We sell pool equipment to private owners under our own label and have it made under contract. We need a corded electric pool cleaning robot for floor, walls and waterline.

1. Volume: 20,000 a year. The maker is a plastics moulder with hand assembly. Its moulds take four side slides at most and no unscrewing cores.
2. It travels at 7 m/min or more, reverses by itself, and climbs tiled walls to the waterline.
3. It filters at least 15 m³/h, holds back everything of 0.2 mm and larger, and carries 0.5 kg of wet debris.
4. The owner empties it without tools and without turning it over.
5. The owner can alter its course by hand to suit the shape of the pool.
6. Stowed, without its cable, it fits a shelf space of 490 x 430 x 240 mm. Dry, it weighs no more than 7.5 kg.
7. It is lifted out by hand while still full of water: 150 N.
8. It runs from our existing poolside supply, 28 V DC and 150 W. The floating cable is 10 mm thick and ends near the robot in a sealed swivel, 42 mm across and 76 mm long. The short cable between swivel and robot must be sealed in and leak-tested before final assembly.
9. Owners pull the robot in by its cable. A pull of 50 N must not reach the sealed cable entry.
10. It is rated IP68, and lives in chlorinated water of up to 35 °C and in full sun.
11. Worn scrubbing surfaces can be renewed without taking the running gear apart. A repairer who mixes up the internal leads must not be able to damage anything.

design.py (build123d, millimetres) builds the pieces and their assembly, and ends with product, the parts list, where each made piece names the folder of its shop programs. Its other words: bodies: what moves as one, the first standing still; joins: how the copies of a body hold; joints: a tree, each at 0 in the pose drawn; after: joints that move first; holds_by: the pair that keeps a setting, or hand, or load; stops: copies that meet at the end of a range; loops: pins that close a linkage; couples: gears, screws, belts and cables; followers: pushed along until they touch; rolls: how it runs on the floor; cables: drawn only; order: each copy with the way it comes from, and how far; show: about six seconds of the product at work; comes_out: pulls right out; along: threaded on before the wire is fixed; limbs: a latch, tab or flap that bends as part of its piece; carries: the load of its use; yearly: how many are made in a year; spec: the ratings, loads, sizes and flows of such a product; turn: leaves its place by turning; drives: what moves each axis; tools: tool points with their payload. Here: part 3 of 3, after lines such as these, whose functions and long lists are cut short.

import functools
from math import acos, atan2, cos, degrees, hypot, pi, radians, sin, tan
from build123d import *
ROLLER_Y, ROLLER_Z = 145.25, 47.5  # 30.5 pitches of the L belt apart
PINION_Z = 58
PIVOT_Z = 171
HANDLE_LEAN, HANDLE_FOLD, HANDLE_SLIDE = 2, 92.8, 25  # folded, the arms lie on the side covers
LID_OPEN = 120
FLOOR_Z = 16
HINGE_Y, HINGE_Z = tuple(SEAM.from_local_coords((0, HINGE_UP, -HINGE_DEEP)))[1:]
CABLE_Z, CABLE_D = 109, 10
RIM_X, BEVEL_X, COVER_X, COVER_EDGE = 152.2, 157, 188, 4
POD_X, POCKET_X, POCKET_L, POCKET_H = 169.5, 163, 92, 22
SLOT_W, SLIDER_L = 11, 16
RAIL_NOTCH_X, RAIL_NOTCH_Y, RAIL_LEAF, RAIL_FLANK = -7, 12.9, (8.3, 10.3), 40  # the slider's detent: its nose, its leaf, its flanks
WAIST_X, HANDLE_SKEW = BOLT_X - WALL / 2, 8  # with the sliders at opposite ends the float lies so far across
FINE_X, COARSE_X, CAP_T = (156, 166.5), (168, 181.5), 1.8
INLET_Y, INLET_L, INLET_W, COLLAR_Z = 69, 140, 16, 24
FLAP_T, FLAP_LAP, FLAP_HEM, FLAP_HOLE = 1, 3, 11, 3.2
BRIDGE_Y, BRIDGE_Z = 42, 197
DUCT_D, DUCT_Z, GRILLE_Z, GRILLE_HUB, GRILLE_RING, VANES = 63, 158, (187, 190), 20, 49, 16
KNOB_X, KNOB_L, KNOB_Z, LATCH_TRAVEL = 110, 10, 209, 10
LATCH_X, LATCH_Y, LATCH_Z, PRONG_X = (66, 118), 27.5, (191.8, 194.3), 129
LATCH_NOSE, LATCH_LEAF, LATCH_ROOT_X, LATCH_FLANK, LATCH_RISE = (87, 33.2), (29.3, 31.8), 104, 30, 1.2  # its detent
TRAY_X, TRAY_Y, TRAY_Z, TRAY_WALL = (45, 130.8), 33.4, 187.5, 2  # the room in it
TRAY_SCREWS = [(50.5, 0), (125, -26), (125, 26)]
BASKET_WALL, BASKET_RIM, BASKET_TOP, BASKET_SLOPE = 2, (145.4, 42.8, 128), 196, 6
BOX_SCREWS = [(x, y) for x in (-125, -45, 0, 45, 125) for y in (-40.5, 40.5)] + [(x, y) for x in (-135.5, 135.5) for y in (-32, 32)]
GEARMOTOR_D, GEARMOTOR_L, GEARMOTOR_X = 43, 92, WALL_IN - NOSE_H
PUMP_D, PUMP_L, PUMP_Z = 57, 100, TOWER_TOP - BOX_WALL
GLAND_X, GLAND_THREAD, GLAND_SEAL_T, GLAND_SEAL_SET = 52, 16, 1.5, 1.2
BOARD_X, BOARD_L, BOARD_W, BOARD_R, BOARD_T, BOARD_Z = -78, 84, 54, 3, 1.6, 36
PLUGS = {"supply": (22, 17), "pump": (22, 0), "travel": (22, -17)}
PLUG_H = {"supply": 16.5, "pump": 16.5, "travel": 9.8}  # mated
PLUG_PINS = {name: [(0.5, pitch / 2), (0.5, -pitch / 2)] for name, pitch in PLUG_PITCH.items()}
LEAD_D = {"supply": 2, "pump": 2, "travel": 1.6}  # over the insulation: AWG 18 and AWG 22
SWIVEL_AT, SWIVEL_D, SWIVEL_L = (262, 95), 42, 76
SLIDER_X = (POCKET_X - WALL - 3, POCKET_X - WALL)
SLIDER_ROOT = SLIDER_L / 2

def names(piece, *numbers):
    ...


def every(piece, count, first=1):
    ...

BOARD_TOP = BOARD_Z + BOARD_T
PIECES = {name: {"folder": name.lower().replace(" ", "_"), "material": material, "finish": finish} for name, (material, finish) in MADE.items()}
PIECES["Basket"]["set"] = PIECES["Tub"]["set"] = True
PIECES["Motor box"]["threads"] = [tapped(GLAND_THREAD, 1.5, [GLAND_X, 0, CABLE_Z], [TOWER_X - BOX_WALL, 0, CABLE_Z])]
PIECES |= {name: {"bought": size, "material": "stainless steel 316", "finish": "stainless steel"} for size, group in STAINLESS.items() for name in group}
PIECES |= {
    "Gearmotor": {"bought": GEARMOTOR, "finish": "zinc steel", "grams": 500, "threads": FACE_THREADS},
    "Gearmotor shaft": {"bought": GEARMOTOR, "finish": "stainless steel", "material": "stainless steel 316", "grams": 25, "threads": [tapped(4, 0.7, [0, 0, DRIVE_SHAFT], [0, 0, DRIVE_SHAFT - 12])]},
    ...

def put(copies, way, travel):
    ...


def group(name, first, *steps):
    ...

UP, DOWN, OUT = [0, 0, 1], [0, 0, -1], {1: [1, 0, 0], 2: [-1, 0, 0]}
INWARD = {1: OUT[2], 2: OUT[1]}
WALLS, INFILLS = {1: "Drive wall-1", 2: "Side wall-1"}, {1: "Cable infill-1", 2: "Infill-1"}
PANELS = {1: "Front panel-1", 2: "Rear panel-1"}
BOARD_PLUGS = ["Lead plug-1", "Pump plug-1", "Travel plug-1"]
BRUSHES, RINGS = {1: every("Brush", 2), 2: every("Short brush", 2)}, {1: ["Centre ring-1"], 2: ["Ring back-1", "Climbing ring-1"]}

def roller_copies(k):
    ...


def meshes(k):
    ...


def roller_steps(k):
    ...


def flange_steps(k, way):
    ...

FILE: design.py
def outside_steps(side):
    """Belt, infill and rail of one side."""
    out = OUT[side]
    return [
        put(f"Track belt-{side}", out, 25), put(names("Pulley cap", side, side + 2), out, 30), put(names("Pulley screw", side, side + 2), out, 45),
        put(INFILLS[side], out, 45), put(every("Infill screw", 2, 2 * side - 1), out, 15),
        group(f"rail {side}", f"Slider-{side}", put(f"Pivot nut-{side}", INWARD[side], 12), put(f"Rail-{side}", out, 40)),
        put(f"@rail {side}", out, 30), put([*every("Rail screw", 2, 2 * side - 1), f"Top screw-{side}"], out, 35),
    ]


def basket_steps(k):
    # the mesh panels lie in the mould before the frame does; they are listed after it
    toward = 1 if k == 2 else -1
    ways = [[0, toward, 0], [0, -toward, 0], [0, -toward, 1], [0, -toward, 1], [-toward, 0, 0], [toward, 0, 0]]
    panels = [{"put": [mesh], "path": [[4 * v for v in way], [0, 0, 180]]} for mesh, way in zip(meshes(k), ways)]
    return group(f"basket {k}", f"Basket-{k}", *reversed(panels), put(f"Inlet flap-{k}", UP, 180))


LATCHES_OPEN = {name: [-way * LATCH_TRAVEL, 0, 0] for k, way in ((1, 1), (2, -1)) for name in (f"Latch-{k}", f"latch leaf {k}")}
LIDS_OPEN = {"Lid-1": [0, -HINGE_Y, 60], "Lid-2": [0, HINGE_Y, 60]}  # the lids are swung open on their pins, not lifted
# Cable and swivel are sealed on with the motor unit and leak-tested with it; the swivel then passes through the drive wall's port.
ORDER = [
    group("box lid", "Box lid-1", put("Gasket-1", UP, 12),
          group("board", "Control board-1", put(BOARD_PLUGS, UP, 10)), put("@board", UP, 15), put(every("Board screw", 4), UP, 12)),
    flange_steps(1, OUT[1]), flange_steps(2, UP),
    group("port plate", "Port plate-1", put("Grommet-1", OUT[1], 10), put("Cable saddle-1", DOWN, 20), put(every("Saddle screw", 2), UP, 20)),
    group("motor unit", "Motor box-1", put("Gland seal-1", OUT[1], 12), put("Cable gland-1", OUT[1], 12),
          {"put": ["Gearmotor-1", "Gearmotor shaft-1"], "path": [[-45, 0, 0], [0, 0, -70]]}, put("@flange 1", OUT[1], 40), put(every("Motor screw", 4), OUT[1], 15),
          put(["Pump motor-1", "Pump shaft-1"], DOWN, 150), put("@flange 2", UP, 40), put(every("Motor screw", 4, 5), UP, 15),
          put("@box lid", DOWN, 30), put(every("Box screw", len(BOX_SCREWS)), DOWN, 16), put("Impeller-1", UP, 20), put("Shaft screw-2", UP, 15), put("@port plate", OUT[1], 40)),
    group("bridge", "Bridge-1", put(every("Latch", 2), DOWN, 20), put(every("Latch tray", 2), DOWN, 20), put(every("Latch screw", 2 * len(TRAY_SCREWS)), DOWN, 20)),
    group("bar", "Cross bar-1", put("Bar socket-1", OUT[1], 20), put("Bar socket-2", OUT[2], 20)),
    group("pinion", "Pinion hub-1", put("Pinion-1", OUT[1], 15)),
    group("climbing ring", "Ring back-1", put("Climbing ring-1", OUT[1], 30)),
    group("drive", "Pulley-1", put("Drive belt-1", INWARD[1], 15), put("@pinion", INWARD[1], 15)),
    group("wall 1", WALLS[1], put(names("Bush", 1, 3), OUT[1], 30), put("Trim float-1", INWARD[1], 50)),
    group("handle", "Grip-1", *(put(f"Grip plug-{side}", OUT[side], 20) for side in (1, 2))),
    *(group(f"arm {side}", f"Arm-{side}", put(f"Arm back-{side}", INWARD[side], 25)) for side in (1, 2)),
    *(steps(k) for steps in (roller_steps, basket_steps) for k in (1, 2)),
    {"put": ["Tub-1"]}, put(every("Drain flap", 2), DOWN, 8), put("@motor unit", UP, 170),
    put("@wall 1", OUT[1], 70), put(every("Wall screw", 4), OUT[1], 20), put(every("Mount screw", 4), DOWN, 25),
    put("@roller 1", OUT[2], 330), put("@roller 2", OUT[2], 330),
    put(list(PANELS.values()), OUT[2], 310), put(every("Wall screw", 2, 5), OUT[1], 20), put("@bar", OUT[2], 300), put("Bar screw-1", OUT[1], 20),
    # the second wall goes on without its bushes, so that its bores catch the journals from 4 mm aside
    put(WALLS[2], OUT[2], 70), put([*every("Wall screw", 6, 7), "Bar screw-2"], OUT[2], 20), put(names("Bush", 2, 4), OUT[2], 30), put("@bridge", UP, 50),
    put("@drive", OUT[1], 30), put("Pinion cap-1", OUT[1], 10), put("Shaft screw-1", OUT[1], 15), put("Pulley-3", OUT[1], 30), put(names("Pulley", 2, 4), OUT[2], 30),
    *outside_steps(1), *outside_steps(2),
    *({**put(f"Lid-{k}", UP, 40), "aside": LATCHES_OPEN} for k in (1, 2)), put("Side cover-1", OUT[1], 45), put("Side cover-2", OUT[2], 45),
    # the covers snap on below; their screws lie just under the tub's rim, where a straight driver lies along the empty basket well
    *({**put(every("Cover screw", 2, 2 * side - 1), INWARD[side], 45), "aside": LIDS_OPEN} for side in (1, 2)),
    *({**put(f"@basket {k}", UP, 190), "aside": LIDS_OPEN} for k in (1, 2)),
    put("@arm 1", OUT[1], 30), put("Pivot washer-1", OUT[1], 15), put("Pivot bolt-1", OUT[1], 45),
    put("@handle", OUT[2], 20), put("Grip screw-1", OUT[1], 30),
    put("@arm 2", OUT[2], 30), put("Pivot washer-2", OUT[2], 15), put("Pivot bolt-2", OUT[2], 45), put("Grip screw-2", OUT[2], 30),
    put("Swivel-1", UP, 50),
]


def lead(plug, *way):
    """A red and a black core, side by side from their plug on the board."""
    x, y = PLUGS[plug]
    way = [((BOARD_X + x, y, BOARD_TOP + PLUG_H[plug]), UP), *way]
    return [{"d": LEAD_D[plug], "finish": f"{colour} rubber", "through": [["chassis", [at[0], at[1] + aside, at[2]], list(to)] for at, to in way]} for colour, (_, aside) in zip(("red", "black"), PLUG_PINS[plug])]


X_AXIS = [1, 0, 0]
GLAND_END = GLAND_X + GLAND_SEAL_SET - 8
UNLATCHED = {"drive side latch": -LATCH_TRAVEL, "free side latch": -LATCH_TRAVEL}
FOLDED = HANDLE_FOLD - HANDLE_LEAN
LIDS = {1: ("front lid", -1), 2: ("rear lid", 1)}
SLIDES = {1: ("handle slide", 1), 2: ("free side handle slide", -1)}
FLAP_ROOT, FLAP_OPEN = -INLET_W / 2 - 2, 50
DRIVE_RPM, PUMP_RPM = 57, 2800  # the rollers then make 8 m/min

product = {
    "name": "Corded pool cleaning robot",
    "yearly": 20000,
    "pieces": PIECES,
    "bodies": {
        "chassis": ["Tub-1"],
        "front roller": roller_copies(1),
        "rear roller": roller_copies(2),
        "pinion": ["Gearmotor shaft-1", "Pinion hub-1", "Pinion-1", "Pinion cap-1", "Shaft screw-1"],
        "impeller": ["Pump shaft-1", "Impeller-1", "Shaft screw-2"],
        **{f"slider {k}": [f"{piece}-{k}" for piece in ("Slider", "Pivot nut", "Pivot washer", "Pivot bolt")] for k in SLIDES},
        "handle": ["Grip-1", *(c for piece in ("Arm", "Arm back", "Grip plug", "Grip screw") for c in every(piece, 2))],
        "front lid": ["Lid-1"], "rear lid": ["Lid-2"],
        "drive side latch": ["Latch-1"], "free side latch": ["Latch-2"],
        "front basket": ["Basket-1", "Inlet flap-1", *meshes(1)], "rear basket": ["Basket-2", "Inlet flap-2", *meshes(2)],
    },
    "joins": [
        *([f"Bush-{k}", WALLS[2 - k % 2], "press"] for k in (1, 2, 3, 4)),
        *([f"Roller end-{k}", f"Roller core-{(k + 1) // 2}", "glue"] for k in (1, 2, 3, 4)),
        *([f"Shaft seal-{k}", f"Motor flange-{(k + 1) // 2}", "press"] for k in (1, 2, 3, 4)),
        *([f"Side cover-{k}", WALLS[k], "snap"] for k in (1, 2)),
        *([f"Arm back-{k}", f"Arm-{k}", "glue"] for k in (1, 2)),
        *([f"Grip plug-{k}", "Grip-1", "weld"] for k in (1, 2)),
        *([f"Basket-{k}", f"Inlet flap-{k}", "stake"] for k in (1, 2)),
        *(["Tub-1", f"Drain flap-{k}", "stake"] for k in (1, 2)),
        ["Trim float-1", WALLS[1], "glue"], ["Climbing ring-1", "Ring back-1", "glue"], ["Pinion-1", "Pinion hub-1", "overmould"],
        *([f"Basket-{k}", mesh, "overmould"] for k in (1, 2) for mesh in meshes(k)),
        *([plug, "Control board-1", "solder"] for plug in BOARD_PLUGS),  # only the header is soldered, the housing unplugs
    ],
    "joints": [
        {"name": "travel", "type": "hinge", "on": "chassis", "moves": "pinion", "at": [FINE_X[0], 0, PINION_Z], "axis": X_AXIS},
        {"name": "front roller", "type": "hinge", "on": "chassis", "moves": "front roller", "at": [0, -ROLLER_Y, ROLLER_Z], "axis": X_AXIS},
        {"name": "rear roller", "type": "hinge", "on": "chassis", "moves": "rear roller", "at": [0, ROLLER_Y, ROLLER_Z], "axis": X_AXIS},
        {"name": "pump", "type": "hinge", "on": "chassis", "moves": "impeller", "at": [0, 0, PUMP_Z], "axis": DOWN},
        # Each slider is set by itself; set to opposite ends they lay the float diagonally, which steers the robot.
        *({"name": name, "type": "slide", "on": "chassis", "moves": f"slider {k}", "at": [way * POCKET_X, 0, PIVOT_Z], "axis": [0, 1, 0], "range": [-HANDLE_SLIDE, HANDLE_SLIDE], "holds_by": [f"Slider-{k}", f"Rail-{k}"]}
          for k, (name, way) in SLIDES.items()),
        # The handle swings freely: in water the float rights it, in air it falls onto the side covers.
        {"name": "handle", "type": "ball", "on": "slider 1", "moves": "handle", "at": [WAIST_X, 0, PIVOT_Z], "axis": X_AXIS, "holds_by": "posed",
         "range": {"tilt": [-HANDLE_SKEW, HANDLE_SKEW], "lean": [-HANDLE_SKEW, HANDLE_SKEW], "turn": [-HANDLE_FOLD - HANDLE_LEAN, FOLDED]}},
        *({"name": name, "type": "slide", "on": "chassis", "moves": name, "at": [way * KNOB_X, 0, BRIDGE_Z], "axis": [way, 0, 0], "range": [-LATCH_TRAVEL, 0], "holds_by": [f"Latch-{k}", f"Latch tray-{k}"]}
          for k, name, way in ((1, "drive side latch", 1), (2, "free side latch", -1))),
        *({"name": name, "type": "hinge", "on": "chassis", "moves": name, "at": [0, way * HINGE_Y, HINGE_Z], "axis": [-way, 0, 0], "range": [0, LID_OPEN], "after": UNLATCHED, "holds_by": "hand"}
          for name, way in LIDS.values()),
        *({"name": f"{end} basket", "type": "slide", "on": "chassis", "moves": f"{end} basket", "at": [0, way * INLET_Y, COLLAR_Z], "axis": UP, "range": [0, 190], "comes_out": True, "holds_by": "hand",
           "after": {**UNLATCHED, f"{end} lid": LID_OPEN, "handle.turn": way * HANDLE_FOLD - HANDLE_LEAN}} for end, way in (("front", -1), ("rear", 1))),
    ],
    "loops": [{"between": ["slider 2", "handle"], "type": "slot", "at": [-WAIST_X, 0, PIVOT_Z], "axis": UP, "along": X_AXIS}],
    "limbs": [
        # the pump's suction lifts the inlet flaps
        *({"name": f"{end} flap", "of": f"Inlet flap-{k}", "box": [[-INLET_L, FLAP_ROOT, -1], [INLET_L, INLET_W, 2]], "at": [0, way * (INLET_Y + FLAP_ROOT), COLLAR_Z + BASKET_WALL + FLAP_T], "axis": [way, 0, 0], "range": [0, FLAP_OPEN]}
          for k, end, way in ((1, "front", -1), (2, "rear", 1))),
        *({"name": f"latch leaf {k}", "of": f"Latch-{k}", "box": [[LATCH_X[0], LATCH_Y + 0.5, LATCH_Z[0] - 1], [LATCH_ROOT_X - 1, TRAY_Y + 1, LATCH_Z[1] + 1]],
           "at": [way * (LATCH_ROOT_X - 1), way * sum(LATCH_LEAF) / 2, sum(LATCH_Z) / 2], "axis": UP, "range": [0, 5]} for k, way in ((1, 1), (2, -1))),
        *({"name": f"slider leaf {k}", "of": f"Slider-{k}", "box": [[-SLIDER_L, RAIL_LEAF[0] - 0.5, SLIDER_X[0] - 1], [SLIDER_ROOT - 1, RAIL_NOTCH_Y + 1, SLIDER_X[1] + 1]],
           "at": [way * sum(SLIDER_X) / 2, way * (SLIDER_ROOT - 1), PIVOT_Z + sum(RAIL_LEAF) / 2], "axis": [way, 0, 0], "range": [0, 5]} for k, (_, way) in SLIDES.items()),
    ],
    "followers": [
        *({"joint": f"latch leaf {k}", "between": [f"latch leaf {k}", f"Latch tray-{k}"], "toward": -1} for k in (1, 2)),
        *({"joint": f"slider leaf {k}", "between": [f"slider leaf {k}", f"Rail-{k}"], "toward": -1} for k in SLIDES),
    ],
    "stops": [
        *({"joint": name, "at": at, "between": [f"Slider-{k}", f"Rail-{k}"]} for k, (name, _) in SLIDES.items() for at in (-HANDLE_SLIDE, HANDLE_SLIDE)),
        *({"joint": "handle.turn", "at": at, "between": ["Arm-1", "Side cover-1"]} for at in (-HANDLE_FOLD - HANDLE_LEAN, FOLDED)),
        *({"joint": name, "at": at, "between": [f"Latch-{k}", "Bridge-1"]} for k, name in enumerate(UNLATCHED, 1) for at in (-LATCH_TRAVEL, 0)),
        *({"joint": f"{end} basket", "at": 0, "between": [f"Basket-{k}", "Tub-1"]} for k, end in ((1, "front"), (2, "rear"))),
        *({"joint": name, "at": at, "between": [f"Lid-{k}", other]} for k, (name, _) in LIDS.items() for at, other in ((0, "Bridge-1"), (LID_OPEN, PANELS[k]))),
    ],
    "couples": [
        {"follows": "front roller", "drive": "travel", "between": ["Pulley-1", "Pinion-1"], "belt": "Drive belt-1"},
        {"follows": "rear roller", "drive": "front roller", "between": ["Pulley-3", "Pulley-1"], "belt": "Track belt-1"},  # Track belt-2 shares this drive on the other side, in phase by the keys
    ],
    "rolls": {"along": [0, -1, 0], "wheels": [["front roller", *BRUSHES[1]], ["rear roller", *BRUSHES[2]]], "driven_by": "front roller"},
    "drives": [
        {"joint": "travel", "by": ["Gearmotor-1", "Gearmotor shaft-1"], "rated": 1.5, "peak": 2.5, "speed": 6 * DRIVE_RPM},  # the bridge limits it at 1.4 A
        {"joint": "pump", "by": ["Pump motor-1", "Pump shaft-1"], "rated": 0.25, "peak": 0.32, "speed": 6 * PUMP_RPM},  # the supply limits it at 5.4 A
    ],
    "tools": [{"on": f"Basket-{k}", "at": [0, way * INLET_Y, 60], "payload_kg": 0.25} for k, (_, way) in LIDS.items()],
    # 28 V, 5.4 A: from the poolside supply (its button stops the robot by cutting this rail) by the floating cable, swivel, clamp and gland to J1.
    # The supply trips on a short; the thermal fuse F1 and the cut-out in each motor open on lesser faults, whatever the controller does.
    # 5 V, 20 mA: from the regulator U1, for the controller U2 and the tilt switch SW1 on the board.
    # Pump motor, 4.2 A, pulsed to 24 V: low-side switch Q1 with its shunt, two cores from J2.
    # Gearmotor, 0.8 A, 1.4 A at most, pulsed to 24 V: reversing bridge U3 with its shunt, two cores from J3.
    # The controller reverses within 0.2 s when that shunt shows a stall, which spares the belt. No brakes or encoders.
    # The 15 m floating cable plugs into the swivel and is left out with the supply
    "cables": [
        {"d": CABLE_D, "finish": "#2a9be0 rubber", "through": [
            ["chassis", [GLAND_END, 0, CABLE_Z], X_AXIS], ["chassis", [BEVEL_X + 12, 0, CABLE_Z], X_AXIS],
            ["chassis", [SWIVEL_AT[0] - 22, 26, 68], [0.6, 0.5, -0.7]], ["chassis", [SWIVEL_AT[0], SWIVEL_AT[1] + 7, SWIVEL_D / 2], [0, 1, 0]]]},
        *lead("supply", ((-30, 22, 62), (0.5, 0.3, -0.6)), ((-12, 20, 33), X_AXIS), ((12, 20, 33), X_AXIS), ((31, 22, 60), UP), ((33, 12, 92), (0.1, -0.5, 1)), ((GLAND_END, 0, CABLE_Z), X_AXIS)),
        *lead("pump", ((-34, 0, 62), (1, 0, -0.5)), ((-31.5, 0, 42), DOWN), ((-20, 0, 31), X_AXIS), ((-8, 0, PUMP_Z - PUMP_L), UP)),
        *lead("travel", ((-30, -22, 62), (0.5, -0.3, -0.6)), ((-12, -20, 33), X_AXIS), ((12, -20, 33), X_AXIS), ((GEARMOTOR_X - GEARMOTOR_L, -12, PINION_Z - 12), X_AXIS)),
    ],
    "order": ORDER,
    "show": [
        {"move": {name: -way * HANDLE_SLIDE for name, way in SLIDES.values()}, "seconds": 0.6},
        {"move": {"travel": 620, "pump": 2160, "front flap": FLAP_OPEN, "rear flap": FLAP_OPEN}, "seconds": 1.8, "steady": True},
        {"move": {"travel": 0, "pump": 3960}, "seconds": 1.4, "steady": True},
        {"move": {**{name: 0 for name, _ in SLIDES.values()}, "front flap": 0, "rear flap": 0}, "seconds": 0.5},
        {"move": {"handle.turn": FOLDED, **UNLATCHED}, "seconds": 0.8},
        {"move": {"front lid": LID_OPEN - 5, "rear lid": LID_OPEN}, "seconds": 1},
        {"move": {"front basket": 120, "rear basket": 120}, "seconds": 1},
    ],
    "carries": [{"on": ["Grip-1"], "newtons": 150, "way": UP}],  # lifted out of the pool full of water
    "spec": {
        "grams": 6700,
        "volts": 28, "watts": 150, "ip": 68,
        "flows": [{"of": "water", "bar": 0.1, "in": [0, way * INLET_Y, FLOOR_Z + 4], "out": [DUCT_D / 3, 0, GRILLE_Z[0] - 4], "open": {f"{end} flap": FLAP_OPEN}, "bore": 3}
                  for end, way in (("front", -1), ("rear", 1))],
    },
}
